Subject: CO2 laser cutter for small workshops

Hello,

Our dealers keep being asked for an affordable CO2 laser cutting and engraving machine for sign makers, schools and model builders, who cut wood, acrylic and leather. We expect to sell 200 a year. They should sell at about 3,500 euros, so one may cost us some 2,000 euros to build.

It must work a field of 900 x 600 mm with 60 W, and engrave at up to 300 mm/s right to the edge of the field. Repeats should fall within 0.2 mm. The powered table carries 25 kg spread over it, level within 1 mm, and takes objects up to 250 mm high. A thin sheet in focus should lie 0.7 to 1.1 m above the floor. Jobs run up to half an hour at full power, in a smoky room at about 20 °C.

The machine rolls through a 1.2 m doorway, is no longer than 1.6 m and weighs no more than 180 kg. The exhaust duct and anything that stands beside it don't count for size. It plugs into 220 V and draws no more than 700 W in all.

It must take the parts our dealers stock: sealed water-cooled glass tubes, 55 mm across (give or take 2) and 1250 long, mirrors of 20 x 3 mm, and lenses of 18 x 2 mm with 50.8 mm focus. Users change the tube themselves, and some will want a longer one later. Exhaust goes into 150 mm duct.

Nobody may meet the beam: it stops when any cover opened in daily use is opened. We want class 1 to EN 60825-1.

Our works has lasers, punch presses, brakes, tube benders, welding, mills, lathes, grinders and a powder line. Nearby firms cast, forge, extrude, mould plastic and rubber, print parts, wind springs, plate, anodise and make circuit boards.

Regards

## Design

**What the brief comes down to**

- Table: 25 kg of work and no more than 11 kg of table give 36 × 9.81 = 353 N to lift.
- Gantry: beam, rail, motor, head and fittings come to about 4 kg. At 5 m/s² that takes 20 N.
- Head: no more than 0.6 kg. To turn round from 300 mm/s within 4 mm outside the field it needs 0.3² / (2 × 0.004) = 11.3 m/s², or 7 N.
- Floor: 146 kg of machine and 25 kg of work put an average of 43 kg on each of four castors.

**Where a 1250 mm glass tube can lie**

1. The tube stands still along the back, and three mirrors carry the beam to the head. A tube on the gantry would drag glass, water and 26 kV about. A moving table, 650 deep with 600 of travel, needs 1250 mm before there is any tube, so it fails the doorway. A tube along the side fails it too.
2. The cabinet is 1400 wide: a 60 cheek, a 1105 opening and a 235 column for the electrics. It is 990 deep. Both side walls have an 85 mm hole on the tube's axis under a screwed plate, for a longer tube.
3. The tube lies in two acetal vee saddles with rubber liners, which take 53 to 57 mm. Slots and stud nuts set it 4 mm each way from inside the bay. The bay's shelf is a sealed tray with a drain, because water runs above the mains parts.

**Moving light things fast, cheaply**

4. X and Y use open-loop steppers of 0.4 N m and toothed belts. Servos and ball screws would spend the price on force that isn't needed: 0.4 × 2π / 0.040 = 63 N at the belt, 45 N rated, against 20 N. At 300 mm/s the motors turn at 450 rpm.
5. One double-shaft motor drives both Y belts through two 8 mm shafts. Two motors would need a second driver and could rack the gantry. Each shaft twists only 0.02 mm at the belt. Clamping couplers take up the welded frame's misalignment, and the gantry is squared by loosening one hub.
6. Bought 12 mm profile rails guide both axes. X needs 912 of travel plus a 45.4 block, hence a 1000 rail; Y needs 612 plus 45.4, hence 700.
7. The beam is an aluminium extrusion, 40 x 25 with a shelf for the drag chain. Its T-slot holds sliding nuts, so the rail's hole pitch needs no match.

**A table that stays level and stays up**

8. Four Tr14 x 3 screws lift the table, joined by one roller chain to one 1.2 N m motor. Four motors could lose step separately. At 30% efficiency the force is 2π × 1.2 × 0.3 / 0.003 = 750 N, twice the need. The lead angle is 4.4°, so the table holds without a brake or current, and the controller's status output switches the lift's driver off while a job runs.
9. Thirteen aluminium slats carry a honeycomb. On the outer rails alone the middle would sink about 0.75 mm in the slats and 0.77 in the rails. A 6 mm steel comb at half span brings the bed to about 0.6 mm.

**Keeping the beam in and the smoke moving**

10. The windows are 4 mm acrylic, which absorbs this wavelength. Lid, tube cover, front panel and floor flap each press two switches, as the plunger of a single one could stick. The first breaks the laser supply's enable loop directly; the second works a relay that breaks it again and halts the job. The electrics door has a key lock.
11. Two 180 N struts hold the lid at 70°: 360 N × 88 mm = 32 N m against some 23 N m of weight. Shut, they give 23 N m against about 55, so it stays down.
12. Air enters by slots in the lid, passes round a steel baffle 5 mm behind them, and leaves through a fan on a rear hatch. Bare slots would give a beam thrown back by bright metal a straight way out. Through 4 mm slots in 1.2 mm sheet it slants by 4 / 1.2 = 3.3 at most, so at the baffle it lies within 17 mm of the slots; the baffle laps them by 25, and the lid's ribs close its ends. Its long edges leave 2 × 5 × 1095 mm = 110 cm² for the air, more than the slots' 77. Taking off the hatch also opens the way to the Y and lift motors.
13. A 25 L tub with a pump cools the tube; a chiller would break the price. The laser supply's 400 W, less 60 W of beam, plus the pump's 25 W make 365 W, which warms 20 L by about 8 K in half an hour. A flow switch and a 30 °C thermostat stop the beam.

**Cables and hoses**

- The gantry's motor, sensor and pointer leads and the 6 mm air hose pass a drag chain on the right ledge; pointer and air go on through a second behind the beam.
- The high-voltage lead runs by itself to the anode. Water enters at the anode end and returns through thermostat and flow switch.
- Lid, tube cover and side door have earth straps.

**Making 200 a year**

At this volume, press tools and moulds would not pay, so shapes come mostly from flat blanks, straight folds and bar.

- Cabinet, lid and doors: mainly 1.2 to 3 mm steel sheet, laser cut and folded with an inside radius equal to the thickness, powder coated. Thin sheet gets clinch nuts.
- Stand and table frame: sawn steel tube and laser-cut sheet, welded. Rail holes in the ledges are drilled and tapped after welding, so that they lie in line.
- Gantry and carriage plates: 5 mm aluminium, laser cut, with milled grooves for the belt teeth.
- Mirror plates and stands, head block and bearing housings: milled aluminium. Head sleeve, lens tube and nozzle: turned, with M20 x 1 threads.
- Y shafts: bright bar, ground to h6, flats milled.
- Bought: tube, optics, rails, motors, belts, chain, lift screws, struts, latches, castors, controller, drivers, supplies, pump, compressor and fan. The interlock board is made to our drawing.

**Assembly and service**

1. Weld and coat cabinet, legs, lid and table. Bolt on legs and stretcher.
2. Fit the Y drive, then the lower lift bearings, table, screws and upper bearings. Tighten the lower housings where the table has set them; fit the chain.
3. Fit the rails. Lower in the gantry, clamp the belts and square it.
4. Fit the first mirror, tube, electrics and hoses, then lid, doors and fan hatch.
5. Prove the interlocks, each switch by itself, and align the mirrors in order.

The tube lifts out to the rear with its cover open. Cuttings leave through the floor flap.

**Check against the brief**

- Field 900 x 600: met, with 6 mm more to each stop.
- 60 W: met by the tube's rating; power at the work to be tested.
- 300 mm/s to the field's edge: met by calculation along X, where engraving lines run, 7 N needed against 45 rated. The heavier gantry takes 9 mm to stop at 5 m/s², so Y slows down inside the field.
- Repeats within 0.2 mm: to be tested. There are no encoders, so a lost step shows only at the next homing.
- 25 kg: met, 353 N against 550 rated. Level within 1 mm: to be tested. By calculation the spread load takes about 0.6, and the welded frame's own errors come on top; the same load on one spot would sink further.
- Objects of 250 mm: met, the table drops 300 mm below the focus.
- Sheet height 0.7 to 1.1 m: met, 0.91 m.
- Half-hour jobs: to be tested. From 20 °C the tub reaches about 28 °C, and the 30 °C thermostat sits at the tube's warmer outlet, so some 2.5 L/min must flow. Back-to-back jobs must wait for the water or have a chiller.
- Smoky room: not shown. The side door's air slots have no filter and the mirrors lie open, so a filter and cleaning intervals are to be worked out.
- Doorway 1.2 m: met, 1089 mm over handle and duct collar. Length 1.6 m: met, 1416 mm over hinges and screws.
- 180 kg: met on the estimate of 146.
- 220 V: met, plug and mains parts are all made for it.
- 700 W: to be tested. With the lift's driver on, the 24 V side could take 6.65 A × 24 V = 160 W, and the ratings would add up to 708 W without the supplies' own losses. The 24 V supply gives only 150 W, so it must be a larger one. As the lift's driver is off during jobs, the 24 V side then takes 92 W, and laser supply, 24 V side, compressor, fan, pump and lamp come to 400 + 92 + 80 + 35 + 25 + 8 = 640 W. Whether the losses stay within the other 60 W, which asks 89% efficiency of the two supplies, is to be measured; if not, the compressor must be smaller.
- Dealers' tubes, mirrors and lenses: met. The saddles take 53 to 57 mm, 1250 fits inside the 1400 cabinet, and the seats are 21 mm wide for the mirrors and 18.2 for the lens. Longer tubes: missed. They can pass through the side wall, but the end outside needs a closed, interlocked housing, whose length, fixing and switches are still to be worked out; the model doesn't have it.
- Tube changed by users: within reach under its cover, but not yet shown to be safe. The anode can hold a charge after the beam stops, so a means and instructions to discharge it must be added.
- 150 mm duct: met. The slots have only 44% of its area, the baffle turns the air aside and the fan is small, so smoke removal is to be tested, and a long duct needs the user's own blower.
- Beam stops at every daily cover: met by the circuit, even if one plunger sticks, as the loop's two breaks hang on two switches. Class 1: to be tested. At the lid's air slots no straight way out is left, as the baffle laps them by 25 mm where 17 are needed. The red pointer can shine with the lid open; its output isn't specified yet and must keep to class 1 too, at most 0.39 mW.
- 2,000 euros: not costed; prices for 200 a year must be gathered before release. Steppers, one Y motor, the water tub and tool-free sheet work serve it.

design.py (build123d, millimetres) builds the pieces and their assembly, and ends with product, the parts list, where each made piece names the folder of its shop programs. Its other words: bodies: what moves as one, the first standing still; joins: how the copies of a body hold; joints: a tree, each at 0 in the pose drawn; stops: copies that meet at the end of a range; loops: pins that close a linkage; couples: gears, screws, belts and cables; cables: drawn only; order: each copy with the way it comes from, and how far; show: about six seconds of the product at work; beside: lies by the product; slings: cloth or cord fast to two bodies; carries: the load of its use; yearly: how many are made in a year; spec: the ratings, loads, sizes and flows of such a product; drives: what moves each axis; tools: tool points with their payload. Part 1 of 6:

FILE: design.py
"""CO2 laser cutter and engraver, 900 x 600 mm, 60 W, on its stand."""

import math
from functools import cache

from build123d import *


# Stock. Each sheet is bent with an inside radius of its own thickness.
SKIN, LEG_SHEET, PLATE, HEAVY = 1.2, 1.5, 2, 3
STAND_TUBE, TIE_TUBE, BEARER_TUBE, SMALL_TUBE, POST_BAR = (60, 40), (20, 60), (20, 40), (20, 20), (5, 20)
TUBE_WALL, TUBE_CORNER, VENT = 2, 3, 6.5
PITCH = {2.5: 0.45, 3: 0.5, 4: 0.7, 5: 0.8, 6: 1, 8: 1.25, 10: 1.5}
CLEAR = {2.5: 2.9, 3: 3.4, 4: 4.5, 5: 5.5, 6: 6.6, 8: 9, 10: 11}
CLINCH = {3: 4.2, 4: 5.4, 5: 6.4}  # holes for self-clinching nuts, wherever the sheet is thinner than the screw
STUD_D, STANDOFF_D, GROMMET_HOLE, LEAD_IN, SUNK_HEAD, SEAT_TIGHT = 4, 4.2, 32, 0.4, 2.24, 0.015
LOCK_WASHER = {3: (3.2, 6, 0.4), 4: (4.3, 8, 0.5), 5: (5.1, 9, 0.6), 6: (6.4, 11, 0.7)}  # DIN 6798 A, under the heads of screws that clamp thin metal
FLAT_DEPTH, MOTOR_FLAT, SHAFT_FLAT = 0.5, 15, 18  # the flats that set screws bear on

# Stand
CASTOR_H, CASTOR_PAD, CASTOR_IN, CASTOR_TRAIL, WHEEL_D = 57, 8, 55, 18, 45
CASTOR_HOLES = [(x, y) for x in (-17, 17) for y in (-28, 28)]
LEG_H, LEG_LENGTH, LEG_WAIST, LEG_R, LEG_TOP, LEG_THICK = 400, 800, 440, 193, 4, 58
LEG_CENTRE = LEG_WAIST / 2 + LEG_R
LEG_WEB, LEG_ARC = LEG_H - LEG_TOP, 2 * math.degrees(math.acos((LEG_CENTRE - LEG_LENGTH / 2) / LEG_R))
LEG_BOLT, STRETCHER_BOLT, STRETCHER_END = 280, 60, 6
SKID_SLEEVE, SKID_HOLE, POST_SLEEVE, POST_HOLE, SLEEVE_WALL = 25.4 / 2, 12.8, 25.4 * 5 / 8, 16, 2  # inch tube
FOOT_TOP = CASTOR_H + CASTOR_PAD + STAND_TUBE[1]
STAND_H = FOOT_TOP + LEG_H + STAND_TUBE[1]

# Cabinet. From here on, places are measured from its lower front left corner.
WIDTH, DEPTH, HEIGHT = 1400, 990, 595
SLOPE, SLOPE_RUN = 32, 170
KNEE = HEIGHT - SLOPE_RUN * math.tan(math.radians(SLOPE))
CHEEK, COLUMN_X, GAP, RETURN = 60, 1165, 2, 16
LID_X = (CHEEK + GAP, COLUMN_X - GAP)
LID_MID, COLUMN_MID = (CHEEK + COLUMN_X) / 2, (COLUMN_X + WIDTH) / 2
LEG_X = (STAND_TUBE[0] / 2, WIDTH - STAND_TUBE[0] / 2)
SILL_H, CROSSBAR_Z, BAR_DEPTH, BUMPER_H = 22, (346, 418), 30, GAP
LID_AXIS_Y, COVER_AXIS_Y, COVER_IN = 806, 876, 40
PARTITION_X = COLUMN_X + HEAVY
BAY_Y, BAY_Z, BAY_DAM, DRIVE_TIE_T = 823, 425, 15, 4
TENSION_HOLE, TENSION_HOLE_D = (212, 440), 25
END_PLATE, END_HOLE_D, END_SCREW = 140, 85, 60
DOOR_Y, DOOR_Z = (60, 800), (40, 450)
FLAP_X, FLAP_Y, FLAP_AXIS = (128, 1080), (14, 149), (2, -5)
FLAP_HINGE_X, FLAP_OPEN, FLAP_HINGE_T = (162, 515, 1045), 228, 4
BARREL_HOLES, LEAF_HOLES = [(-21, 7.6), (21, 7.6)], [(-6, 38), (6, 38)]

# Lid, cover and front panel
LIP_Z = CROSSBAR_Z[1] + BUMPER_H
WINDOW, WINDOW_BAR, WINDOW_Y, WINDOW_LAP, WINDOW_T = (420, 430), 85, 450, 20, 4
WINDOW_AT = [(LID_MID + s * (WINDOW[0] + WINDOW_BAR) / 2, WINDOW_Y) for s in (-1, 1)]
WINDOW_FIXINGS = (-1, -1 / 3, 1 / 3, 1)  # four studs along each edge
WINDOW_HOLES = [(a * (WINDOW[0] + WINDOW_LAP) / 2, b * (WINDOW[1] + WINDOW_LAP) / 2) for a in WINDOW_FIXINGS for b in WINDOW_FIXINGS if 1 in (abs(a), abs(b))]
WINDOW_STUDS = [(x + u, y + v) for x, y in WINDOW_AT for u, v in WINDOW_HOLES]
SLOT, SLOT_PITCH, SLOT_COUNT, SLOT_SHIFT, SLOT_FIELD, SLOT_ROWS = (62, 4), 125, 8, 30, 950, (62, 92, 122, 152)
BAFFLE_GAP, BAFFLE_LAP, BAFFLE_RIM = 5, 25, 12  # a beam through a slot slants by SLOT[1] / SKIN at most, and so needs a lap of 17
HANDLE_SPAN, HANDLE_D, HANDLE_R, HANDLE_OUT, HANDLE_Z, HANDLE_THREAD, ROSE_SEAT, ROSE_BORE = 105, 8, 12, 30, 446, 10, 3, 8.3
HANDLE_X = (LID_MID - HANDLE_SPAN / 2, LID_MID + HANDLE_SPAN / 2)
HINGE, HINGE_T, HINGE_HOLE = 40, 5, 12.5
LID_HINGE_X, COVER_HINGE_X, DOOR_HINGE_Z = (LID_MID - 415, LID_MID + 415), (185, WIDTH - 185), (120, 370)
DOOR_AXIS_Y = DOOR_Y[1] - GAP / 2
LID_ANGLE, LID_ANGLE_T = 20, 4
PANEL_Z = (26, CROSSBAR_Z[0] - GAP)
PANEL_PIVOT, PANEL_OPEN, STAY_FOOT, STAY_HEAD, STAY_STUD, STAY_EYE = (9, 34), 109, (45, 300), (9, 200), 5, (12, 28, 2.5)
STAY_PULL = (Vector(0, *STAY_HEAD) - Vector(0, *PANEL_PIVOT)).rotate(Axis.X, PANEL_OPEN) + Vector(0, *PANEL_PIVOT) - Vector(0, *STAY_FOOT)
PANEL_STOP, MAGNET, MAGNET_AT, MAGNET_THREAD = (30, 36), (13, 20), (17, 23), 8
LATCH, LATCH_HOLE, CAM_DEPTH, CAM_REACH, CAM_SQUARE = (30, 50), (24, 44), SILL_H + SKIN, 45, 5.6
PANEL_LATCHES = [(LID_MID + s * 470, 311) for s in (-1, 1)]
DOOR_LOCK, FLAP_LOCK, COVER_LOCK = (100, sum(DOOR_Z) / 2), (LID_MID, 122), (665, 500)
LOCK_D, LOCK_FLATS, LOCK_BARREL, FLAP_KEEPER = 19, 16, 12, (60, 141)
GUARD_HOLE, GUARD_DEPTH, GUARD_TABS = (28, 12), 22, 6
LID_GUARD, PANEL_GUARD, FLAP_GUARD, COVER_GUARD = (980, 12), (880, 12), (960, 58), (800, 456)
GUARD_PITCH = 50
GUARD_PAIR = [(0, 0), (-GUARD_PITCH, 0)]  # each cover presses two switches, as one could stick
RAMP_W, RAMP_KNEE, RAMP_LENGTH, RAMP_ANGLE, RAMP_CORNER = 20, RETURN + 2, 11, 30, 3
COVER_GRIP, COVER_STOP_Y, COVER_BUMPERS = 20, DEPTH - SKIN - BUMPER_H, [(COVER_GUARD[0] + u, COVER_GUARD[1]) for u in (-35 - GUARD_PITCH, 35)]
LID_OPEN, STRUT_FOOT, STRUT_HEAD, STUD_H, STRUT_NUT = 70, (726, 545), (456, 572), 13, 5
STRUT_X = (LID_X[0] + HEAVY + STRUT_NUT + STUD_H, LID_X[1] - HEAVY - STRUT_NUT - STUD_H)
STRUT_SHUT = math.dist(STRUT_FOOT, STRUT_HEAD)
LID_AXIS = Axis((0, LID_AXIS_Y, HEIGHT + HINGE_T), (-1, 0, 0))
STRUT_STROKE = (Vector(0, *STRUT_HEAD).sub(LID_AXIS.position).rotate(Axis.X, -LID_OPEN) + LID_AXIS.position - Vector(0, *STRUT_FOOT)).length - STRUT_SHUT

# Controls
KEYPAD, KEYPAD_HOLE, KEYPAD_UP, DISPLAY, DISPLAY_AT = (182, 116), (168, 102), 85, (74, 50), (-19, 10)
WELL, WELL_Y, WELL_DEPTH = (155, 130), 300, 28
STOP_AT, KEY_AT, ROCKER_AT = (1255, 315), (1315, 315), [(1255, 260), (1315, 260)]
METER_AT, METER_HOLE = (1322, 392), (45, 26)
LABEL, LABEL_Z = (155, 200), 380

# Beam
BEAM_X, BEAM_Z, TUBE_Y = 47, 470, 890
TUBE_D, TUBE_LENGTH, TUBE_START, SADDLE_X = 55, 1250, 105, (430, 1030)
SADDLE_T, SADDLE_STUD, SADDLE_VEE, SADDLE_EAR, CAP_EAR, CAP_WALL = 15, 47, 120, (-30, -20), (-14, -6), 8
LINER_T, LINER_SQUEEZE, TUBE_SPREAD, THIN_NUT, FOOT_SLOTS = 2, 0.3, 2, 2.5, [(-18, 36), (18, 36)]  # tubes of 55 +-2
SADDLE_SEAT, SADDLE_END = TUBE_D / 2 + LINER_T - LINER_SQUEEZE, SADDLE_STUD + 8
MIRROR_D, MIRROR_T, LENS_D, LENS_T, LENS_Z, FOCUS = 20, 3, 18, 2, 413, 50.8
MOUNT, MOUNT_BACK, MOUNT_LIP, MOUNT_FACE, STAND_T, STAND_DROP, BASE_T = 36, 9, 1, 3, 6, 20, 5
ADJUSTERS, SPRING_SCREWS = [(-13, 13), (-13, -13), (13, -13)], [(-4, 14.5), (-4, -14.5)]
SPRING_D, SPRING_WIRE, SPRING_FITTED, SPRING_FREE = 5, 0.7, 8, 10.5
STAND_W, STAND_WINDOW, STAND_SCREWS, BASE_SLOTS = 48, (40, 18), (-12, 12), [(-11, -17), (11, -17)]
SHORT_PILLAR, LONG_PILLAR, MIRROR_THREAD, HEAD_THREAD, FINE_PITCH = 20, 40, 22, 20, 1
RELIEF_D, RELIEF_W, KEY_SLOT, APERTURE, BEAM_BORE, BEAM_INLET = 18.6, 2, (2.5, 1), 18, 12, 13

# X and Y axes
FIELD, OVERRUN, HOME = (900, 600), 6, 4  # the home sensors switch, and the stops stand, so far outside the field
X_TRAVEL, Y_TRAVEL = (size + 2 * OVERRUN for size in FIELD)
Z_TRAVEL, Z_OVERRUN, LENS_TRAVEL = 300, 5, 20
BED_X, BED_Y = 585, 405
LEDGE_Z, LEDGE_Y, LEDGE_EDGE = 387, (50, 880), 470
Y_RAIL_X, Y_BELT_X, Y_CHAIN_X = 513, 544, 569
RAIL, RAIL_PITCH, RAIL_SEAT, X_RAIL, Y_RAIL = (12, 8), 25, 3.5, 1000, 700  # MGN12
BLOCK, BLOCK_STEEL, BLOCK_CLEAR, BLOCK_TAPPED = (45.4, 27, 13), 32.4, 3.5, 3.5  # MGN12H
BLOCK_HOLES = [(x, y) for x in (-10, 10) for y in (-10, 10)]
STOP_ASIDE, STOP_REACH = 11, BLOCK[0] / 2 + 8.5 / 2
PULLEY_D, MM_A_TURN, BELT_W, BELT_BACK, BELT_PITCH = 12.2, 40, 9, 0.63, 2  # GT2, 20 teeth
PULLEY_SCREW, IDLER_W, CLEVIS_THROAT, CLEVIS_BACK, CLEVIS_CHEEK = 8.5, 14, -13, -22, 8
CLAMP, CLAMP_SCREWS, CLAMP_TEETH = (32, 22, 4.5), [(u, v) for u in (-10, 10) for v in (-7.5, 7.5)], 16
TOOTH_GROOVE, TOOTH_DEPTH = (1.2, BELT_W + 1.2), 0.8  # for GT2 teeth, 1.15 x 0.75
NEMA17, NEMA17_LENGTH, NEMA17_TAPPED, NEMA23 = 42.3, 40, 4.5, 57
NEMA17_HOLES = [(x, y) for x in (-15.5, 15.5) for y in (-15.5, 15.5)]
NEMA23_HOLES = [(a * 47.14 / 2, b * 47.14 / 2) for a in (-1, 1) for b in (-1, 1)]
END_T, CARRIAGE_T = 5, 5
GIRDER_Y, GIRDER_H, GIRDER_WALL, GIRDER_SCREWS, SHELF_T = (18, 58), 25, 5, (455, 490), 5
GIRDER_MID, GIRDER_SIDE = sum(GIRDER_Y) / 2, 3
T_NUT, T_PLAY, T_MOUTH, T_LIP, T_WALL = (10, 8, 3), 0.4, 3.6, 1.8, 2.5
GIRDER_Z = LEDGE_Z + BLOCK[2] + END_T
X_RAIL_Y, X_BELT_Y, X_CHAIN_Y, X_MOTOR_Y, X_PULLEY_X = 32, 56, 74, 67, 537
X_RAIL_Z = GIRDER_Z + GIRDER_H
CARRIAGE_Z = X_RAIL_Z + BLOCK[2]
CARRIAGE_TOP = CARRIAGE_Z + CARRIAGE_T
X_BELT_Z, Y_BELT_Z = CARRIAGE_TOP - PULLEY_D / 2, GIRDER_Z - PULLEY_D / 2
Y_IDLER_Y, Y_DRIVE_Y, Y_CLAMP_Y, X_CLAMP_X, CARRIAGE_LEFT = 64, 855, (96, 0), 8, -32
Y_IDLER_SLOTS, Y_BEARING_X, BEARING_SCREW = (22, 36), 524, 12
Y_MOTOR_SCREWS = [(NEMA17_LENGTH / 2 + 16, s * 16) for s in (-1, 1)]
COUPLER_X, COUPLER_SCREW, Y_SHAFT, SHAFT_D, MOTOR_SHAFT, SHAFT_OUT = 45, 8.5, 505, 8, 5, 24
COUPLER_D, COUPLER_LENGTH, COUPLER_FLEX, COUPLER_SLIT, COUPLER_WEB = 19, 25, 9, 0.5, 2.4
HUB_SCREW, HUB_SLIT, HUB_SEAT, HUB_POCKET, HUB_HOLES = 2.5, 1, 2.5, 4.8, [(6.5, s * COUPLER_SCREW) for s in (-1, 1)]  # the couplers' clamping hubs
SHAFT_BEARING, SHAFT_SHOULDER, AXLE_HOLE, BELT_GROOVE = (16, 5), 14, 5.2, (BELT_W + 0.6, 0.5)  # bearing 688
X_MOTOR_SCREWS, TENSION_X = [(507, X_MOTOR_Y + v) for v in (11, 23)], -575
DRAW_SCREWS = [s * (IDLER_W + CLEVIS_CHEEK) / 2 for s in (-1, 1)]
TENSION_SCREWS = [(TENSION_X + 17.5, X_BELT_Y + s * 16) for s in (-1, 1)]
CHAIN, CHAIN_R, CHAIN_WALL, LINK, CHAIN_HOLES = (22, 12), 19, 1.5, 18, (-17, -5)
X_LINKS, Y_LINKS, X_CHAIN_END, Y_CHAIN_END = 36, 31, -9, 9
X_CHAIN_FIXED, Y_CHAIN_FIXED = 4 * LINK, 7 * LINK  # each fixed end lies so far past the middle of the travel
SENSOR_HOLES, SENSOR_SEAT = (-5.5, 5.5), 6.5
POINTER_PIVOT, POINTER_OFFSET, POINTER_BORE, POINTER_TILT, POINTER_SWING = (40, -14), 11, 9.1, 39, (29, 41)
HOLDER_Y, BRACKET_T, HOLDER_SCREWS, WEDGE_SCREW = (-9, 7), 8, [(31, 11), (45, 11)], (-13, -13)
STEM_D, BLOCK_THREAD, SLEEVE_NECK, SLEEVE_NUT, THUMB_DROP, NOZZLE_DROP, AIR_DROP = 16, 7.5, 8, 4, 15, 14, 7

# Z axis
TABLE, TABLE_DOWN, HONEYCOMB_T, HONEYCOMB_PLAY, CELL = (920, 650), 100, 10, 1, 34
CORNER_ANGLE, CORNER_T, CORNER_Z = 20, 3, (10, 27)
TABLE_Z = 332 - TABLE_DOWN
SLAT, SLAT_COUNT, SLAT_PITCH, COMB_T = (4, 16), 13, 68, 4
SLAT_X = [(k - (SLAT_COUNT - 1) / 2) * SLAT_PITCH for k in range(SLAT_COUNT)]
COMB_H, MIDDLE_COMB_T, MIDDLE_COMB_DROP = 15, 6, 26
LIFT_X, LIFT_Y, LEAD, SCREW_D = 484, 200, 3, 14
LIFTS = [(BED_X + a * LIFT_X, BED_Y + b * LIFT_Y) for a, b in ((-1, -1), (1, -1), (1, 1), (-1, 1))]
EAR_UP, EAR_T, NUT_SCREW = 5, 4, 15
HOUSING_D, HOUSING_H, HOUSING_FLANGE, HOUSING_SCREW, HOUSING_HOLE = 28, 11, 4, 32, 5.5  # wide holes: each housing is set to its nut
EAR_REACH = HOUSING_SCREW + 18  # the limit switches sense the ear's edge, well clear of the stop screws
STOP_PILLAR = TABLE_Z + TABLE_DOWN - Z_TRAVEL + EAR_UP - PLATE - HOUSING_FLANGE - 4  # the lowest table lies on the M4 heads on top of these
LIFT_BEARING, LIFT_SHOULDER, LIFT_JOURNAL = (22, 7), 18, SHAFT_D - 0.02  # bearing 608; both journals are f6
LIFT_FLOAT = 2.5  # the upper bearing may stand so far up or down its journal, wherever the welded ledge puts it
SPROCKET_Z, SPROCKET_H, SPROCKET_SCREW, TEETH_Z, TEETH = PLATE + HOUSING_H, 16, 6, (11, 13.8), 20
CHAIN_PITCH, CHAIN_BUSH, CHAIN_PLATE, CHAIN_INSIDE, CHAIN_PIN = 6.35, 3.3, 6, 3.2, 7.9  # ISO 606 04C
SPROCKET_R = CHAIN_PITCH / 2 / math.sin(math.pi / TEETH)
TOP_BEARING_Z = LEDGE_Z + HOUSING_FLANGE - HOUSING_H
Z_MOTOR_AT, Z_MOTOR_Z, Z_MOTOR_SLOTS = (BED_X, 772), 38, [(-18, 62), (18, 62)]
TENSIONERS = [(BED_X + s * 45, BED_Y + LIFT_Y + 25) for s in (1, -1)]
LIMIT_POST, LIMIT_Z = (1077, BED_Y + LIFT_Y + EAR_REACH + 26), (38, 345)

# Electrics and services
GEAR_X, GEAR_Y, GEAR_Z = PARTITION_X + SKIN + 15, (80, 780), (50, 385)
CONTROLLER_AT, BOARD_AT, LASER_SUPPLY_AT, DUCT_AT = (200, 305), (420, 305), (665, 305), (430, 208)
DRIVER_AT, SUPPLY_AT, CONTACTOR_AT, STRIP_AT, EARTH_AT = [(130, 122), (220, 122), (310, 122)], (465, 122), (615, 122), (690, 122), (750, 80)
CONTROLLER_EARS, LASER_SUPPLY_EARS = [(-86, 50), (86, -50)], [(-90, 50), (90, -50)]
DRIVER_EARS, SUPPLY_EARS, SMALL_EARS, DUCT_EARS = [(0, -56), (0, 56)], [(-86, 30), (86, -30)], [(0, -46), (0, 46)], [(-300, 0), (300, 0)]
BOARD, BOARD_T, STANDOFF_H = (90, 60), 1.6, 8
BOARD_HOLES = [(x, y) for x in (-40, 40) for y in (-25, 25)]
BOARD_HOLE = 3.2
TERMINALS = {"supply": (28, 24), "flow": (17, 24), "heat": (6, 24), "pause": (-9, 24), "enable": (-26, 24),
             **{guard: (17 * k - 25.5, -24) for k, guard in enumerate(("lid", "cover", "panel", "flap"))}}
INLET_AT, INLET_HOLE, OUTLET_AT, OUTLET_HOLE, USB_AT = (1320, 80), (28, 48), [(50, 70), (110, 70)], (32, 25), (300, 500)
FAN_AT, FAN_SCREW, FAN_T, DUCT_D, COLLAR_D, COLLAR = (700, 250), 81, 51, 150, 146, 60
HATCH, HATCH_LAP, HATCH_T = (400, 300), 20, LEG_SHEET
HATCH_HOLES = [(a * (HATCH[0] + HATCH_LAP) / 2, b * (HATCH[1] + HATCH_LAP) / 2) for a in (-1, 0, 1) for b in (-1, 0, 1) if a or b]
ELBOW_R, DUCT_LEAN, HOSE_RISE, FOIL_RISE = 112, 7.5, 470, 430
WATER_HOLE, AIR_HOLE, DRAIN, DRAIN_D = (375, 945), (1230, 150), (330, 905), 10
BAY_HOLES = [(1200, 500), (TUBE_START + TUBE_LENGTH - 28, 540)]  # in the bay's front wall, high above any leak
PARTITION_HOLES, LEDGE_HOLE = [(830, 320), (830, 110), (49, 408), (790, 535), (55, 75)], (1138, 785)
FLOW_AT, THERMOSTAT_AT, WATER_EARS, FLOW_LENGTH, THERMOSTAT_LENGTH = (290, 950), (205, 950), (-15, 15), 40, 24
SPIGOT_D, SPIGOT_LENGTH, HOSE_D, HOSE_Y, HOSE_SADDLE_X, HOSE_SADDLE_H = 9, 16, 11, 958, (520, 880, 1200), 9
LAMP_Z, LAMP_LENGTH = 545, 500
BOND_X = 1000
BAY_BOND, LID_BOND, BAR_BOND, COVER_BOND, SIDE_BOND, DOOR_BOND = (BOND_X, 566), (BOND_X, 740), (BOND_X, 845), (BOND_X, 910), (840, 245), (760, 245)
COMPRESSOR_AT, PLUG_AT = (1000, 880), (1500, 1150)

# Water tub
TUB_AT, TUB_FOOT, TUB_MOUTH, TUB_RIM, TUB_H, TUB_LID_H = (1072, 115), (235, 370), (270, 405), (292, 432), 250, 15

X, Y, Z = (1, 0, 0), (0, 1, 0), (0, 0, 1)
LEFT, FRONT, DOWN = (-1, 0, 0), (0, -1, 0), (0, 0, -1)
SIDES = (-1, 1)
CUT = Mode.SUBTRACT
CENTRE = ((0, 0),)


# Features. Each is a sketch across an axis, extruded over a span along it; sketch coordinates are (y, z), (x, z) or (x, y).

def about(size, middle=0):
    return middle - size / 2, middle + size / 2


def around(centre, offsets):
    return [(centre[0] + u, centre[1] + v) for u, v in offsets]


def facing(point, way, x_dir=None):
    return Location(Plane(point, x_dir=x_dir, z_dir=way))


def across(axis, where):
    return {X: Plane.YZ.offset(where), Y: Plane.XZ.offset(-where), Z: Plane.XY.offset(where)}[axis]


def block(x, y, z, mode=Mode.ADD):
    with Locations((min(x), min(y), min(z))):
        Box(abs(x[1] - x[0]), abs(y[1] - y[0]), abs(z[1] - z[0]), align=Align.MIN, mode=mode)


def prism(axis, span, corners, mode=Mode.ADD):
    """An outline; a third number rounds that corner."""
    with BuildSketch(across(axis, span[0])) as outline:
        Polygon(*[c[:2] for c in corners], align=None)
        for radius in sorted({c[2] for c in corners if len(c) > 2}):
            fillet([v for v in outline.vertices() if any(c[2:] == (radius,) and math.dist(c[:2], (v.X, v.Y)) < 1e-5 for c in corners)], radius)
    extrude(outline.sketch, span[1] - span[0], dir=axis, mode=mode)


def rods(axis, span, d, points=CENTRE, mode=Mode.ADD):
    with BuildSketch(across(axis, span[0])) as circles:
        with Locations(*points):
            Circle(d / 2)
    extrude(circles.sketch, span[1] - span[0], dir=axis, mode=mode)


def holes(axis, span, d, points=CENTRE):
    rods(axis, span, d, points, CUT)


def pads(axis, span, size, radius=0, points=CENTRE, mode=Mode.ADD):
    """Rectangles with round corners; slots, if the radius is half their width."""
    with BuildSketch(across(axis, span[0])) as shapes:
        with Locations(*points):
            if not radius:
                Rectangle(*size)
            elif 2 * radius < min(size):
                RectangleRounded(*size, radius)
            else:
                SlotOverall(max(size), min(size), rotation=90 * (size[1] > size[0]))
    extrude(shapes.sketch, span[1] - span[0], dir=axis, mode=mode)


def windows(axis, span, size, radius=0, points=CENTRE):
    pads(axis, span, size, radius, points, CUT)


def hexagon(span, flats, mode=Mode.ADD):
    with BuildSketch(across(Z, span[0])) as outline:
        RegularPolygon(flats / 2, 6, major_radius=False)
    extrude(outline.sketch, span[1] - span[0], mode=mode)


def fold(axis, span, path, t):
    """Folded sheet: one face follows the path, and the metal lies to the right of it."""
    points = [Vector(*p) for p in path]
    ways = [(b - a).normalized() for a, b in zip(points, points[1:])]
    face, back = [], []
    for p, before, after in zip(points, ways[:1] + ways, ways + ways[-1:]):
        q = p + (before + after).cross(Vector(Z)) * (t / (1 + before.dot(after)))
        turn = before.cross(after).Z
        radii = ((), ()) if abs(turn) < 1e-9 else ((2 * t,), (t,)) if turn < 0 else ((t,), (2 * t,))
        face.append((p.X, p.Y, *radii[0]))
        back.append((q.X, q.Y, *radii[1]))
    prism(axis, span, back + face[::-1])


def box_tube(axis, span, size):
    pads(axis, span, size, TUBE_CORNER)
    windows(axis, span, [s - 2 * TUBE_WALL for s in size], TUBE_CORNER - TUBE_WALL)


def turned(profile, place=Location(), mode=Mode.ADD):
    """A profile of (diameter, z), revolved about z."""
    with BuildSketch(Plane.XZ) as half:
        Polygon(*[(d / 2, z) for d, z in profile], align=None)
    revolve(place * half.sketch, place.z_axis, mode=mode)


def bored(outside, d):
    """An outside profile round a plain bore."""
    turned([*outside, (d, outside[-1][1]), (d, outside[0][1])])


def thread_relief(shoulder=0):
    """Between a head thread and its shoulder."""
    turned([(RELIEF_D, shoulder), (HEAD_THREAD, shoulder), (HEAD_THREAD, shoulder + RELIEF_W), (RELIEF_D, shoulder + RELIEF_W)], mode=CUT)


def key_slot(top):
    windows(Z, (top - KEY_SLOT[1], top), (MIRROR_THREAD + 2, KEY_SLOT[0]))


def shaft_flat(side, d, span):
    """A flat for a set screw, on the X or Y side of a shaft along z."""
    cut, width = (d / 2 - FLAT_DEPTH, d), about(d)
    block(*((cut, width) if side == X else (width, cut)), span, CUT)


def bearing_seat(d, span, shoulder):
    (bottom, top), c, d = span, LEAD_IN, d - SEAT_TIGHT  # N7
    turned([(0, bottom - 10), (shoulder, bottom - 10), (shoulder, bottom), (d, bottom), (d, top - c), (d + 2 * c, top), (0, top)], mode=CUT)


def blind_threads(places, d, depth):
    """Tapped holes that go in along -z of each place, drilled three pitches deeper."""
    core, drilled = d - PITCH[d], depth + 3 * PITCH[d]
    for place in places:
        turned([(0, 0), (d, 0), (d, -depth), (core, -depth), (core, -drilled), (0, -drilled - 0.3 * core)], place, CUT)


def countersinks(places, d, depth):
    for place in places:
        turned([(0, 0), (SUNK_HEAD * d, 0), (CLEAR[d], (CLEAR[d] - SUNK_HEAD * d) / 2), (CLEAR[d], -depth), (0, -depth)], place, CUT)  # ISO 10642


def snap_body(hole, depth, sheet=SKIN):
    """The back of a panel part, with two barbs that catch behind the sheet."""
    pads(Z, (-depth, 0), [s - 0.4 for s in hole], 1)
    for s in SIDES:
        prism(Y, about(hole[1] / 3), [(s * (hole[0] / 2 - 0.3), -sheet), (s * (hole[0] / 2 + 0.5), -sheet), (s * (hole[0] / 2 - 0.3), -sheet - 5)])


def brow(inset, radius=None):
    """The two corners of the cabinet's slope, so far inside its skin."""
    knee = (inset, KNEE - inset * math.tan(math.radians(45 - SLOPE / 2)))
    crest = (SLOPE_RUN + inset * math.tan(math.radians(SLOPE / 2)), HEIGHT - inset)
    return [(*p, radius) if radius else p for p in (knee, crest)]


def rail_holes(length, every=1):
    return [(k + 0.5) * RAIL_PITCH - length / 2 for k in range(0, length // RAIL_PITCH, every)]


def double_d(axis, span, point=(0, 0), clearance=0.2, turn=0, mode=CUT):
    """The section of a cam lock's body."""
    with BuildSketch(across(axis, span[0])) as outline:
        with Locations(point):
            Circle((LOCK_D + clearance) / 2)
            Rectangle(LOCK_FLATS + clearance, 2 * LOCK_D, rotation=turn, mode=Mode.INTERSECT)
    extrude(outline.sketch, span[1] - span[0], dir=axis, mode=mode)


def belt_seat(place):
    """Under a belt clamp: a groove for each tooth, half of them for each end of the belt, and the threads of the clamp's screws."""
    with BuildSketch(Plane(place)) as grooves:
        with GridLocations(BELT_PITCH, 0, CLAMP_TEETH, 1):
            SlotOverall(*TOOTH_GROOVE[::-1], rotation=90)
    extrude(grooves.sketch, -TOOTH_DEPTH, mode=CUT)
    holes(Z, (place.position.Z - END_T, place.position.Z), 3, [tuple((place * Pos(*p)).position)[:2] for p in CLAMP_SCREWS])


# Places of parts that share their holes with the cabinet
ON_SLOPE = Pos(0, 0, KNEE) * Rot(SLOPE, 0, 0)
KEYPAD_PLACE = ON_SLOPE * Pos(COLUMN_MID, KEYPAD_UP)
END_SCREWS = around((TUBE_Y, BEAM_Z), [(END_SCREW, 0), (0, END_SCREW), (-END_SCREW, 0), (0, -END_SCREW)])
BARREL_SCREWS, LEAF_SCREWS = ([p for x in FLAP_HINGE_X for p in around((x, FLAP_AXIS[0]), pattern)] for pattern in (BARREL_HOLES, LEAF_HOLES))
HATCH_SCREWS = around(FAN_AT, HATCH_HOLES)
LAMP_SCREWS = [(x, LAMP_Z) for x in about(LAMP_LENGTH + 16, BED_X)]
WATER_SCREWS = [(x, y + v) for x, y in (FLOW_AT, THERMOSTAT_AT) for v in WATER_EARS]
SADDLE_SCREWS = [p for x in SADDLE_X for p in around((x, TUBE_Y), FOOT_SLOTS)]
HOUSING_SCREWS = [(x, y + s * HOUSING_SCREW) for x, y in LIFTS for s in SIDES]
Y_RAIL_SCREWS = [(BED_X + s * Y_RAIL_X, BED_Y + GIRDER_MID + y) for s in SIDES for y in rail_holes(Y_RAIL, 3)]
Y_STOPS = [(BED_X + s * (Y_RAIL_X - STOP_ASIDE), BED_Y + GIRDER_MID + e * (Y_TRAVEL / 2 + STOP_REACH)) for s in SIDES for e in SIDES]
X_STOPS = [(e * (X_TRAVEL / 2 + STOP_REACH), X_RAIL_Y + STOP_ASIDE) for e in SIDES]
Y_IDLER_SCREWS = [(BED_X + s * (Y_BELT_X - u), Y_IDLER_Y) for s in SIDES for u in Y_IDLER_SLOTS]
Y_BEARING_SCREWS = [(BED_X + s * Y_BEARING_X, Y_DRIVE_Y + e * BEARING_SCREW) for s in SIDES for e in SIDES]
Y_CHAIN_SCREWS = [(BED_X + Y_CHAIN_X, BED_Y + Y_CHAIN_END + Y_CHAIN_FIXED + v) for v in CHAIN_HOLES]
X_CHAIN_SCREWS = [(X_CHAIN_END + X_CHAIN_FIXED + u, X_CHAIN_Y) for u in CHAIN_HOLES]
X_BELT_SEAT = Pos(X_CLAMP_X, X_BELT_Y, CARRIAGE_T)  # on the carriage
Y_BELT_SEATS = [Pos(s * Y_BELT_X, y) * Rot(0, 0, 90) for s, y in zip(SIDES, Y_CLAMP_Y)]  # on the gantry's plates
GEAR_SCREWS = [
    *around(CONTROLLER_AT, CONTROLLER_EARS), *around(LASER_SUPPLY_AT, LASER_SUPPLY_EARS), *around(SUPPLY_AT, SUPPLY_EARS),
    *[p for c in DRIVER_AT for p in around(c, DRIVER_EARS)], *around(CONTACTOR_AT, SMALL_EARS), *around(STRIP_AT, SMALL_EARS), *around(DUCT_AT, DUCT_EARS)]
Y_HOME = facing((BED_X + 474, BED_Y + FIELD[1] / 2 + HOME + GIRDER_MID + BLOCK_STEEL / 2, LEDGE_Z), Z, FRONT)
Z_LIMITS = [facing((*LIMIT_POST, z), LEFT, DOWN) for z in LIMIT_Z]
X_HOME = facing((CARRIAGE_LEFT - FIELD[0] / 2 - HOME, GIRDER_Y[0], 13), FRONT, X)  # on the girder
MIRROR_1 = facing((BEAM_X, TUBE_Y, BEAM_Z), (-1, 1, 0), (-1, -1, 0))
MIRROR_2 = facing((BEAM_X - BED_X, 0, BEAM_Z), (-1, -1, 0), (1, -1, 0))  # on the gantry
MIRROR_3 = facing((0, 0, BEAM_Z), (1, 0, 1), (-1, 0, 1))  # on the head


def sensor_holes(place, axis):
    spots = [(place * Pos(u, 0)).position for u in SENSOR_HOLES]
    return [{X: (p.Y, p.Z), Y: (p.X, p.Z), Z: (p.X, p.Y)}[axis] for p in spots]


def pillar_spots(mirror_place):
    return [tuple((mirror_place * Pos(u, 0, v)).position)[:2] for u, v in BASE_SLOTS]


# Stand

@cache
def make_foot():
    with BuildPart() as foot:
        box_tube(Y, about(DEPTH - 2 * PLATE), STAND_TUBE)
        holes(Z, (-STAND_TUBE[1], 0), VENT)
    return foot.part


@cache
def make_skid():
    with BuildPart() as skid:
        box_tube(Y, about(DEPTH - 2 * PLATE), STAND_TUBE)
        holes(Z, about(STAND_TUBE[1]), SKID_HOLE, [(0, s * LEG_BOLT) for s in SIDES])
    return skid.part


def crush_sleeve(d, length):
    """Welded through a tube, so that a bolt doesn't draw its walls in."""
    with BuildPart() as sleeve:
        rods(Z, about(length), d)
        holes(Z, about(length), d - 2 * SLEEVE_WALL)
    return sleeve.part


@cache
def make_skid_sleeve():
    return crush_sleeve(SKID_SLEEVE, STAND_TUBE[1])


@cache
def make_post_sleeve():
    return crush_sleeve(POST_SLEEVE, STAND_TUBE[0])


@cache
def make_tube_cap():
    with BuildPart() as cap:
        pads(Z, (0, PLATE), STAND_TUBE, TUBE_CORNER)
    return cap.part


@cache
def make_castor_pad():
    with BuildPart() as pad:
        pads(Z, (0, CASTOR_PAD), (52, 76), 4)
        holes(Z, (0, CASTOR_PAD), 6, CASTOR_HOLES)
    return pad.part


@cache
def make_leg_post():
    with BuildPart() as post:
        box_tube(Z, about(LEG_WEB), STAND_TUBE)
        holes(X, about(STAND_TUBE[0]), POST_HOLE, [(0, s * STRETCHER_BOLT) for s in SIDES])
    return post.part


@cache
def make_leg_skin():
    with BuildPart() as skin:
        block(about(LEG_SHEET), (STAND_TUBE[1] / 2, LEG_LENGTH / 2), about(LEG_WEB))
        holes(X, about(LEG_SHEET), 2 * (LEG_R + LEG_SHEET), [(LEG_CENTRE, 0)])
    return skin.part


@cache
def make_leg_edge():
    """The rolled strip that closes the C of a leg."""
    with BuildPart() as edge:
        with BuildSketch(Plane.XY.rotated((-LEG_ARC / 2, 0, 0))):
            with Locations((0, -LEG_R - LEG_SHEET / 2)):
                Rectangle(LEG_THICK, LEG_SHEET)
        revolve(axis=Axis.X, revolution_arc=LEG_ARC)
    return edge.part


@cache
def make_leg_top():
    with BuildPart() as top:
        pads(Z, (0, LEG_TOP), (STAND_TUBE[0], LEG_LENGTH), 2)
        holes(Z, (0, LEG_TOP), CLEAR[8], [(0, s * LEG_BOLT) for s in SIDES])
    return top.part


@cache
def make_stretcher():
    with BuildPart() as stretcher:
        box_tube(X, about(WIDTH - 2 * STAND_TUBE[0] - 2 * STRETCHER_END), TIE_TUBE)
        holes(Z, (-TIE_TUBE[1], 0), VENT)
    return stretcher.part


@cache
def make_stretcher_end():
    with BuildPart() as end:
        pads(X, about(STRETCHER_END), (STAND_TUBE[1], 2 * STRETCHER_BOLT + 36), 4)
        holes(X, about(STRETCHER_END), CLEAR[10], [(0, s * STRETCHER_BOLT) for s in SIDES])
    return end.part


# Cabinet

@cache
def make_floor():
    through = (0, PLATE)
    with BuildPart() as floor:
        block((SKIN, WIDTH - SKIN), (SKIN, DEPTH - SKIN), through)
        windows(Z, through, (FLAP_X[1] - FLAP_X[0] - 26, 106), 8, [(sum(FLAP_X) / 2, 87)])  # clean-out opening
        holes(Z, through, CLEAR[8], [(x, DEPTH / 2 + s * LEG_BOLT) for x in LEG_X for s in SIDES])
        holes(Z, through, CLINCH[4], [*HOUSING_SCREWS, *around(Z_MOTOR_AT, Z_MOTOR_SLOTS), *TENSIONERS])
        holes(Z, through, CLINCH[3], BARREL_SCREWS)
        windows(Z, through, [s + 0.2 for s in POST_BAR], 0, around(LIMIT_POST, [(POST_BAR[0] / 2, 0)]))
        holes(Z, through, GROMMET_HOLE, [WATER_HOLE])
        holes(Z, through, DRAIN_D, [DRAIN])
    return floor.part


@cache
def make_flap_keeper():
    """Stands behind the clean-out opening; the flap's cam rides onto it."""
    length, y = FLAP_KEEPER
    with BuildPart() as keeper:
        block(about(length, FLAP_LOCK[0]), (y, y + HEAVY), (PLATE, CAM_DEPTH - SKIN))
    return keeper.part


@cache
def make_switch_plate():
    """Holds the flap's guard switches over the clean-out opening, in front of the beam's field."""
    with BuildPart() as plate:
        pads(Z, (0, SKIN), (50 + GUARD_PITCH, 60), 3, [(-GUARD_PITCH / 2, -14)])
        windows(Z, (0, SKIN), GUARD_HOLE, 1, GUARD_PAIR)
    return plate.part


@cache
def make_bearer():
    """Carries the floor under a pair of lift screws."""
    with BuildPart() as bearer:
        box_tube(X, about(WIDTH - 2 * STAND_TUBE[0]), BEARER_TUBE)
        holes(Z, (-STAND_TUBE[1], 0), VENT)
    return bearer.part


def side_wall(span):
    prism(X, span, [(SKIN, 0), *brow(SKIN, SKIN), (DEPTH, HEIGHT - SKIN), (DEPTH, 0)])
    holes(X, span, END_HOLE_D, [(TUBE_Y, BEAM_Z)])  # for a longer tube
    holes(X, span, CLINCH[4], END_SCREWS)


@cache
def make_left_side():
    with BuildPart() as side:
        side_wall((0, SKIN))
        holes(X, (0, SKIN), TENSION_HOLE_D, [TENSION_HOLE])
    return side.part


@cache
def make_right_side():
    through = (WIDTH - SKIN, WIDTH)
    with BuildPart() as side:
        side_wall(through)
        block(through, DOOR_Y, DOOR_Z, CUT)
        holes(X, through, CLINCH[4], [(DOOR_AXIS_Y + HINGE_HOLE, z + s * HINGE_HOLE) for z in DOOR_HINGE_Z for s in SIDES])
        windows(X, through, OUTLET_HOLE, 1, [USB_AT])
        holes(X, through, STUD_D, [SIDE_BOND])
    return side.part


@cache
def make_end_plate():
    with BuildPart() as plate:
        pads(X, (0, SKIN), (END_PLATE, END_PLATE), 3)
        holes(X, (0, SKIN), CLEAR[4], around((-TUBE_Y, -BEAM_Z), END_SCREWS))
    return plate.part


@cache
def make_partition():
    through = (PARTITION_X, PARTITION_X + SKIN)
    with BuildPart() as wall:
        prism(X, through, [(SKIN, PLATE), *brow(SKIN, SKIN), (BAY_Y, HEIGHT - SKIN), (BAY_Y, BAY_Z - PLATE, 2 * PLATE), (DEPTH - SKIN, BAY_Z - PLATE), (DEPTH - SKIN, PLATE)])
        holes(X, through, GROMMET_HOLE, PARTITION_HOLES)
        holes(X, through, 9, [STRUT_FOOT, PANEL_PIVOT])
    return wall.part


@cache
def make_jamb():
    """Frames each side of the opening, and carries a strut's stud and a pivot and a stay of the front panel."""
    knee, crest = brow(BAR_DEPTH, 6)
    (y, z), (stay_y, stay_z) = STRUT_FOOT, STAY_FOOT
    with BuildPart() as jamb:
        prism(X, (0, HEAVY), [
            (SKIN, PLATE), *brow(SKIN, SKIN), (BAY_Y, HEIGHT - SKIN), (BAY_Y, crest[1]),
            (y + 35, crest[1], 6), (y + 12, z - 12, 6), (y - 12, z - 12, 6), (y - 35, crest[1], 6), crest, knee,
            (BAR_DEPTH, stay_z + 20, 6), (stay_y + 11, stay_z + 10, 6), (stay_y + 11, stay_z - 10, 6), (BAR_DEPTH, stay_z - 20, 6),
            (BAR_DEPTH, 60, 6), (4 * BAR_DEPTH, 12), (4 * BAR_DEPTH, PLATE)])
        holes(X, (0, HEAVY), CLEAR[6], [STRUT_FOOT])
        holes(X, (0, HEAVY), CLINCH[4], [PANEL_PIVOT])
        holes(X, (0, HEAVY), STAY_STUD, [STAY_FOOT])
    return jamb.part


@cache
def make_panel_stop():
    """A gusset between jamb and crossbar; the front panel shuts flush against the magnet on it."""
    wide, high = PANEL_STOP
    with BuildPart() as stop:
        prism(Z, about(HEAVY), [(0, 0), (wide, 0), (wide, high, 10), (0, high)])
        holes(Z, about(HEAVY), CLEAR[4], [MAGNET_AT])
    return stop.part


@cache
def make_cheek_cap():
    with BuildPart() as cap:
        fold(X, (0, CHEEK), [(0, 0), *brow(0), (DEPTH, HEIGHT)], SKIN)
        block((COVER_IN, CHEEK), (COVER_AXIS_Y - GAP / 2, DEPTH), (HEIGHT - SKIN, HEIGHT), CUT)
    return cap.part


@cache
def make_column_cap():
    top = (HEIGHT - SKIN, HEIGHT)
    with BuildPart() as cap:
        fold(X, (COLUMN_X, WIDTH), [(0, 0), *brow(0), (DEPTH, HEIGHT)], SKIN)
        block((COLUMN_X, WIDTH - COVER_IN), (COVER_AXIS_Y - GAP / 2, DEPTH), top, CUT)
        windows(Z, top, WELL, 1, [(COLUMN_MID, WELL_Y)])
        windows(Z, top, METER_HOLE, 1, [METER_AT])
        holes(Z, top, CLINCH[4], [(COVER_HINGE_X[1] + s * HINGE_HOLE, COVER_AXIS_Y - HINGE_HOLE) for s in SIDES])
        with BuildSketch(Plane(KEYPAD_PLACE)):
            RectangleRounded(*KEYPAD_HOLE, 1)
        extrude(amount=-SKIN, mode=CUT)
    return cap.part


@cache
def make_switch_well():
    rim = WELL_DEPTH - SKIN
    middle = (-COLUMN_MID, -WELL_Y)
    with BuildPart() as well:
        for axis, length, width in ((X, *WELL), (Y, *WELL[::-1])):
            fold(axis, about(length - 2 * SKIN), [(-width / 2, rim), (-width / 2, 0), (width / 2, 0), (width / 2, rim)], SKIN)
        holes(Z, (-SKIN, 0), 22.5, around(middle, [STOP_AT, KEY_AT]))  # IEC 60947-5-1, 22 mm
        windows(Z, (-SKIN, 0), (19.2, 13), 0, around(middle, ROCKER_AT))
    return well.part


@cache
def make_sill():
    with BuildPart() as sill:
        fold(X, (CHEEK, COLUMN_X), [(0, 0), (0, SILL_H), (BAR_DEPTH, SILL_H)], SKIN)
    return sill.part


@cache
def make_crossbar():
    low, high = CROSSBAR_Z
    with BuildPart() as bar:
        fold(X, (CHEEK, COLUMN_X), [(BAR_DEPTH, low), (0, low), (0, high), (BAR_DEPTH, high)], SKIN)
        windows(Z, (low, low + SKIN), (2 * CAM_REACH, 4), 0, [(x, CAM_DEPTH + 1.5) for x, _ in PANEL_LATCHES])  # for the cams
        windows(Z, (low, low + SKIN), GUARD_HOLE, 1, around(PANEL_GUARD, GUARD_PAIR))
        windows(Z, (high - SKIN, high), GUARD_HOLE, 1, around(LID_GUARD, GUARD_PAIR))
    return bar.part


@cache
def make_hinge_bar():
    front, back = LID_AXIS_Y + GAP / 2, COVER_AXIS_Y - GAP / 2
    rows = ((LID_HINGE_X, LID_AXIS_Y + HINGE_HOLE), (COVER_HINGE_X[:1], COVER_AXIS_Y - HINGE_HOLE))
    with BuildPart() as bar:
        fold(X, (CHEEK, COLUMN_X), [(front, HEIGHT - 20), (front, HEIGHT), (back, HEIGHT), (back, HEIGHT - 20)], PLATE)
        holes(Z, (HEIGHT - PLATE, HEIGHT), CLINCH[4], [(x + s * HINGE_HOLE, y) for xs, y in rows for x in xs for s in SIDES])
        holes(Z, (HEIGHT - PLATE, HEIGHT), STUD_D, [BAR_BOND])
    return bar.part


@cache
def make_tube_bay():
    """Its shelf is a tray: the seams are sealed, the rear wall stands up as a dam, and a leak leaves by the drain, far from the electrics."""
    shelf, wall = (BAY_Z - PLATE, BAY_Z), (BAY_Y, BAY_Y + PLATE)
    with BuildPart() as bay:
        fold(X, (SKIN, WIDTH - SKIN), [(DEPTH - SKIN, shelf[0]), (BAY_Y, shelf[0]), (BAY_Y, HEIGHT - PLATE)], PLATE)
        holes(Y, wall, 30, [(BEAM_X, BEAM_Z)])
        holes(Y, wall, CLINCH[4], LAMP_SCREWS)
        holes(Y, wall, STUD_D, [BAY_BOND])
        holes(Y, wall, GROMMET_HOLE, BAY_HOLES)
        holes(Z, shelf, GROMMET_HOLE, [WATER_HOLE])
        holes(Z, shelf, DRAIN_D, [DRAIN])
        holes(Z, shelf, CLINCH[4], [*SADDLE_SCREWS, *WATER_SCREWS])
        holes(Z, shelf, STUD_D, pillar_spots(MIRROR_1))
    return bay.part


@cache
def make_cover_stop():
    """The tube cover's cam turns in behind one leg; the other carries its bumpers and its guard switches."""
    left, web = about(50, COVER_LOCK[0])
    keeper = DEPTH - CAM_DEPTH + 0.5 + SKIN
    with BuildPart() as stop:
        fold(Z, (BAY_Z, COVER_GUARD[1] + 14), [(left, keeper), (web, keeper), (web, COVER_STOP_Y), (COVER_BUMPERS[1][0] + 15, COVER_STOP_Y)], SKIN)
        windows(Y, (COVER_STOP_Y - SKIN, COVER_STOP_Y), GUARD_HOLE, 1, around(COVER_GUARD, GUARD_PAIR))
    return stop.part


@cache
def make_rear_wall():
    through = (DEPTH - SKIN, DEPTH)
    with BuildPart() as wall:
        block((SKIN, WIDTH - SKIN), through, (0, HEIGHT - SKIN))
        block((COVER_IN, WIDTH - COVER_IN), through, (BAY_Z + BAY_DAM, HEIGHT), CUT)
        windows(Y, through, HATCH, 8, [FAN_AT])
        holes(Y, through, CLINCH[4], HATCH_SCREWS)
        holes(Y, through, 12.4, [AIR_HOLE])  # gland M12
        windows(Y, through, INLET_HOLE, 1, [INLET_AT])  # IEC 60320 C14 with fuse
        windows(Y, through, OUTLET_HOLE, 1, OUTLET_AT)  # IEC 60320 C13
    return wall.part


@cache
def make_tie():
    with BuildPart() as tie:
        box_tube(X, (SKIN, PARTITION_X), TIE_TUBE)
        holes(Z, (-TIE_TUBE[1], 0), VENT, [(BED_X, 0)])
    return tie.part


@cache
def make_drive_tie():
    through, top = (LEDGE_Y[1], LEDGE_Y[1] + DRIVE_TIE_T), BAY_Z - PLATE
    with BuildPart() as tie:
        block((SKIN, PARTITION_X), through, (top - TIE_TUBE[1], top))
        holes(Y, through, 4, around((BED_X, Y_BELT_Z), Y_MOTOR_SCREWS))
    return tie.part


def ledge(side, path):
    through = (LEDGE_Z - HEAVY, LEDGE_Z)
    fold(Y, LEDGE_Y, path, HEAVY)
    for d, points in ((3, Y_RAIL_SCREWS + Y_CHAIN_SCREWS + sensor_holes(Y_HOME, Z)), (CLINCH[4], Y_IDLER_SCREWS + HOUSING_SCREWS), (CLINCH[5], Y_STOPS),
                      (CLEAR[4], Y_BEARING_SCREWS)):
        holes(Z, through, d, [p for p in points if side * (p[0] - BED_X) > 0])
    notch = HOUSING_D + 1
    windows(Z, through, (2 * notch, notch), notch / 2, [(x - side * notch / 2, y) for x, y in LIFTS if side * (x - BED_X) > 0])


@cache
def make_left_ledge():
    with BuildPart() as part:
        ledge(-1, [(SKIN, LEDGE_Z - 35), (SKIN, LEDGE_Z), (BED_X - LEDGE_EDGE, LEDGE_Z)])
    return part.part


@cache
def make_right_ledge():
    with BuildPart() as part:
        ledge(1, [(BED_X + LEDGE_EDGE, LEDGE_Z), (PARTITION_X, LEDGE_Z), (PARTITION_X, LEDGE_Z - 35)])
        holes(Z, (LEDGE_Z - HEAVY, LEDGE_Z), GROMMET_HOLE, [LEDGE_HOLE])
    return part.part

@cache
def make_limit_post():
    x, y = LIMIT_POST
    with BuildPart() as post:
        block((x, x + POST_BAR[0]), about(POST_BAR[1], y), (0, LEDGE_Z - HEAVY))
        holes(X, (x, x + POST_BAR[0]), 3, [p for place in Z_LIMITS for p in sensor_holes(place, X)])
    return post.part


@cache
def make_gear_tray():
    wall, through = PARTITION_X + SKIN, (GEAR_X - PLATE, GEAR_X)
    with BuildPart() as tray:
        fold(Y, GEAR_Y, [(wall, GEAR_Z[1]), (GEAR_X, GEAR_Z[1]), (GEAR_X, GEAR_Z[0]), (wall, GEAR_Z[0])], PLATE)
        holes(X, through, CLINCH[4], [*GEAR_SCREWS, EARTH_AT])
        holes(X, through, STANDOFF_D, around(BOARD_AT, BOARD_HOLES))
    return tray.part


@cache
def make_door_post():
    """The side door shuts against it, and its cam turns in behind it."""
    outer, inner, edge = WIDTH - SKIN, WIDTH - CAM_DEPTH + 0.5, DOOR_Y[0] + 10
    with BuildPart() as post:
        fold(Z, (DOOR_Z[0] + 10, DOOR_Z[1] - 10), [(inner, edge - 15), (inner, edge), (outer, edge), (outer, edge - 25)], SKIN)
    return post.part


@cache
def make_fan_hatch():
    """It comes off from outside with the fan on it, and opens the way to the Y and lift motors."""
    with BuildPart() as hatch:
        pads(Z, (0, HATCH_T), [s + 2 * HATCH_LAP for s in HATCH], 6)
        holes(Z, (0, HATCH_T), DUCT_D - 10)
        holes(Z, (0, HATCH_T), CLEAR[4], [*HATCH_HOLES, *[(s * FAN_SCREW, 0) for s in SIDES]])
    return hatch.part


@cache
def make_duct_collar():
    with BuildPart() as collar:  # spigot for 150 duct
        rods(Z, (0, COLLAR), COLLAR_D)
        holes(Z, (0, COLLAR), COLLAR_D - 2 * SKIN)
    return collar.part


# Lid, cover and doors

@cache
def make_lid():
    with BuildPart() as lid:
        fold(X, LID_X, [(RETURN, LIP_Z), (0, LIP_Z), *brow(0), (LID_AXIS_Y - GAP / 2, HEIGHT)], SKIN)
        top = (HEIGHT - SKIN, HEIGHT)
        windows(Z, top, WINDOW, 3, WINDOW_AT)
        holes(Z, top, STUD_D, [*WINDOW_STUDS, LID_BOND])
        holes(Z, top, CLEAR[4], [(x + s * HINGE_HOLE, LID_AXIS_Y - HINGE_HOLE) for x in LID_HINGE_X for s in SIDES])
        holes(Y, (0, SKIN), CLEAR[4], [(x, HANDLE_Z) for x in HANDLE_X])
        with BuildSketch(Plane(ON_SLOPE * Pos(LID_MID, 0))):  # air slots; the outermost end at the field's edge
            for row, up in enumerate(SLOT_ROWS):
                for k in range(SLOT_COUNT):
                    start, end = about(SLOT[0], (k - (SLOT_COUNT - 1) / 2) * SLOT_PITCH + (row % 2 - 0.5) * SLOT_SHIFT)
                    start, end = max(start, -SLOT_FIELD / 2), min(end, SLOT_FIELD / 2)
                    with Locations(((start + end) / 2, up)):
                        SlotOverall(end - start, SLOT[1])
        extrude(amount=-SKIN, mode=CUT)
    return lid.part


@cache
def make_lid_rib():
    depth, back = 23, LID_AXIS_Y - GAP
    y, z = STRUT_HEAD
    with BuildPart() as rib:
        prism(X, (0, HEAVY), [
            (SKIN, LIP_Z + SKIN, SKIN), *brow(SKIN, SKIN), (back, HEIGHT - SKIN), (back, HEIGHT - depth),
            (y + 28, HEIGHT - depth, 6), (y + 11, z - 11, 6), (y - 11, z - 11, 6), (y - 28, HEIGHT - depth, 6),
            *brow(depth, 6)[::-1], (depth, LIP_Z + SKIN, SKIN)])
        holes(X, (0, HEAVY), CLEAR[6], [STRUT_HEAD])
    return rib.part


@cache
def make_lid_baffle():
    """Lies between the ribs behind the air slots, so that no beam has a straight way out; the air passes round its long edges."""
    low, high = SLOT_ROWS[0] - SLOT[1] / 2 - BAFFLE_LAP, SLOT_ROWS[-1] + SLOT[1] / 2 + BAFFLE_LAP
    face = -SKIN - BAFFLE_GAP
    with BuildPart() as baffle:
        fold(X, about(LID_X[1] - LID_X[0] - 2 * HEAVY), [(low, face - BAFFLE_RIM), (low, face), (high, face), (high, face - BAFFLE_RIM)], SKIN)
    return baffle.part


@cache
def make_lid_rail():
    leg, t = LID_ANGLE, LID_ANGLE_T
    with BuildPart() as rail:
        prism(X, (LID_X[0] + HEAVY, LID_X[1] - HEAVY), [(0, 0), (leg, 0), (leg, t), (t, t), (t, leg), (0, leg)])
        holes(Y, (0, t), 4, [(x + s * HINGE_HOLE, leg / 2) for x in LID_HINGE_X for s in SIDES])
    return rail.part


@cache
def make_window():
    with BuildPart() as pane:
        pads(Z, (-WINDOW_T, 0), [s + 2 * WINDOW_LAP for s in WINDOW], 5)
        holes(Z, (-WINDOW_T, 0), 5.5, WINDOW_HOLES)
    return pane.part


@cache
def make_handle():
    left, right = about(HANDLE_SPAN)
    with BuildPart() as handle:
        with BuildLine(Plane.XZ):
            FilletPolyline((left, 0), (left, HANDLE_OUT), (right, HANDLE_OUT), (right, 0), radius=HANDLE_R)
        with BuildSketch(Plane((left, 0, 0))):
            Circle(HANDLE_D / 2)
        sweep()
        blind_threads([facing((x, 0, 0), DOWN) for x in (left, right)], 4, HANDLE_THREAD)
    return handle.part


@cache
def make_handle_plate():
    """Spreads the handle's pull over the lid's lip."""
    with BuildPart() as plate:
        pads(Z, (0, HEAVY), (HANDLE_SPAN + 30, 36), 4)
        holes(Z, (0, HEAVY), CLEAR[4], [(x, 0) for x in about(HANDLE_SPAN)])
    return plate.part
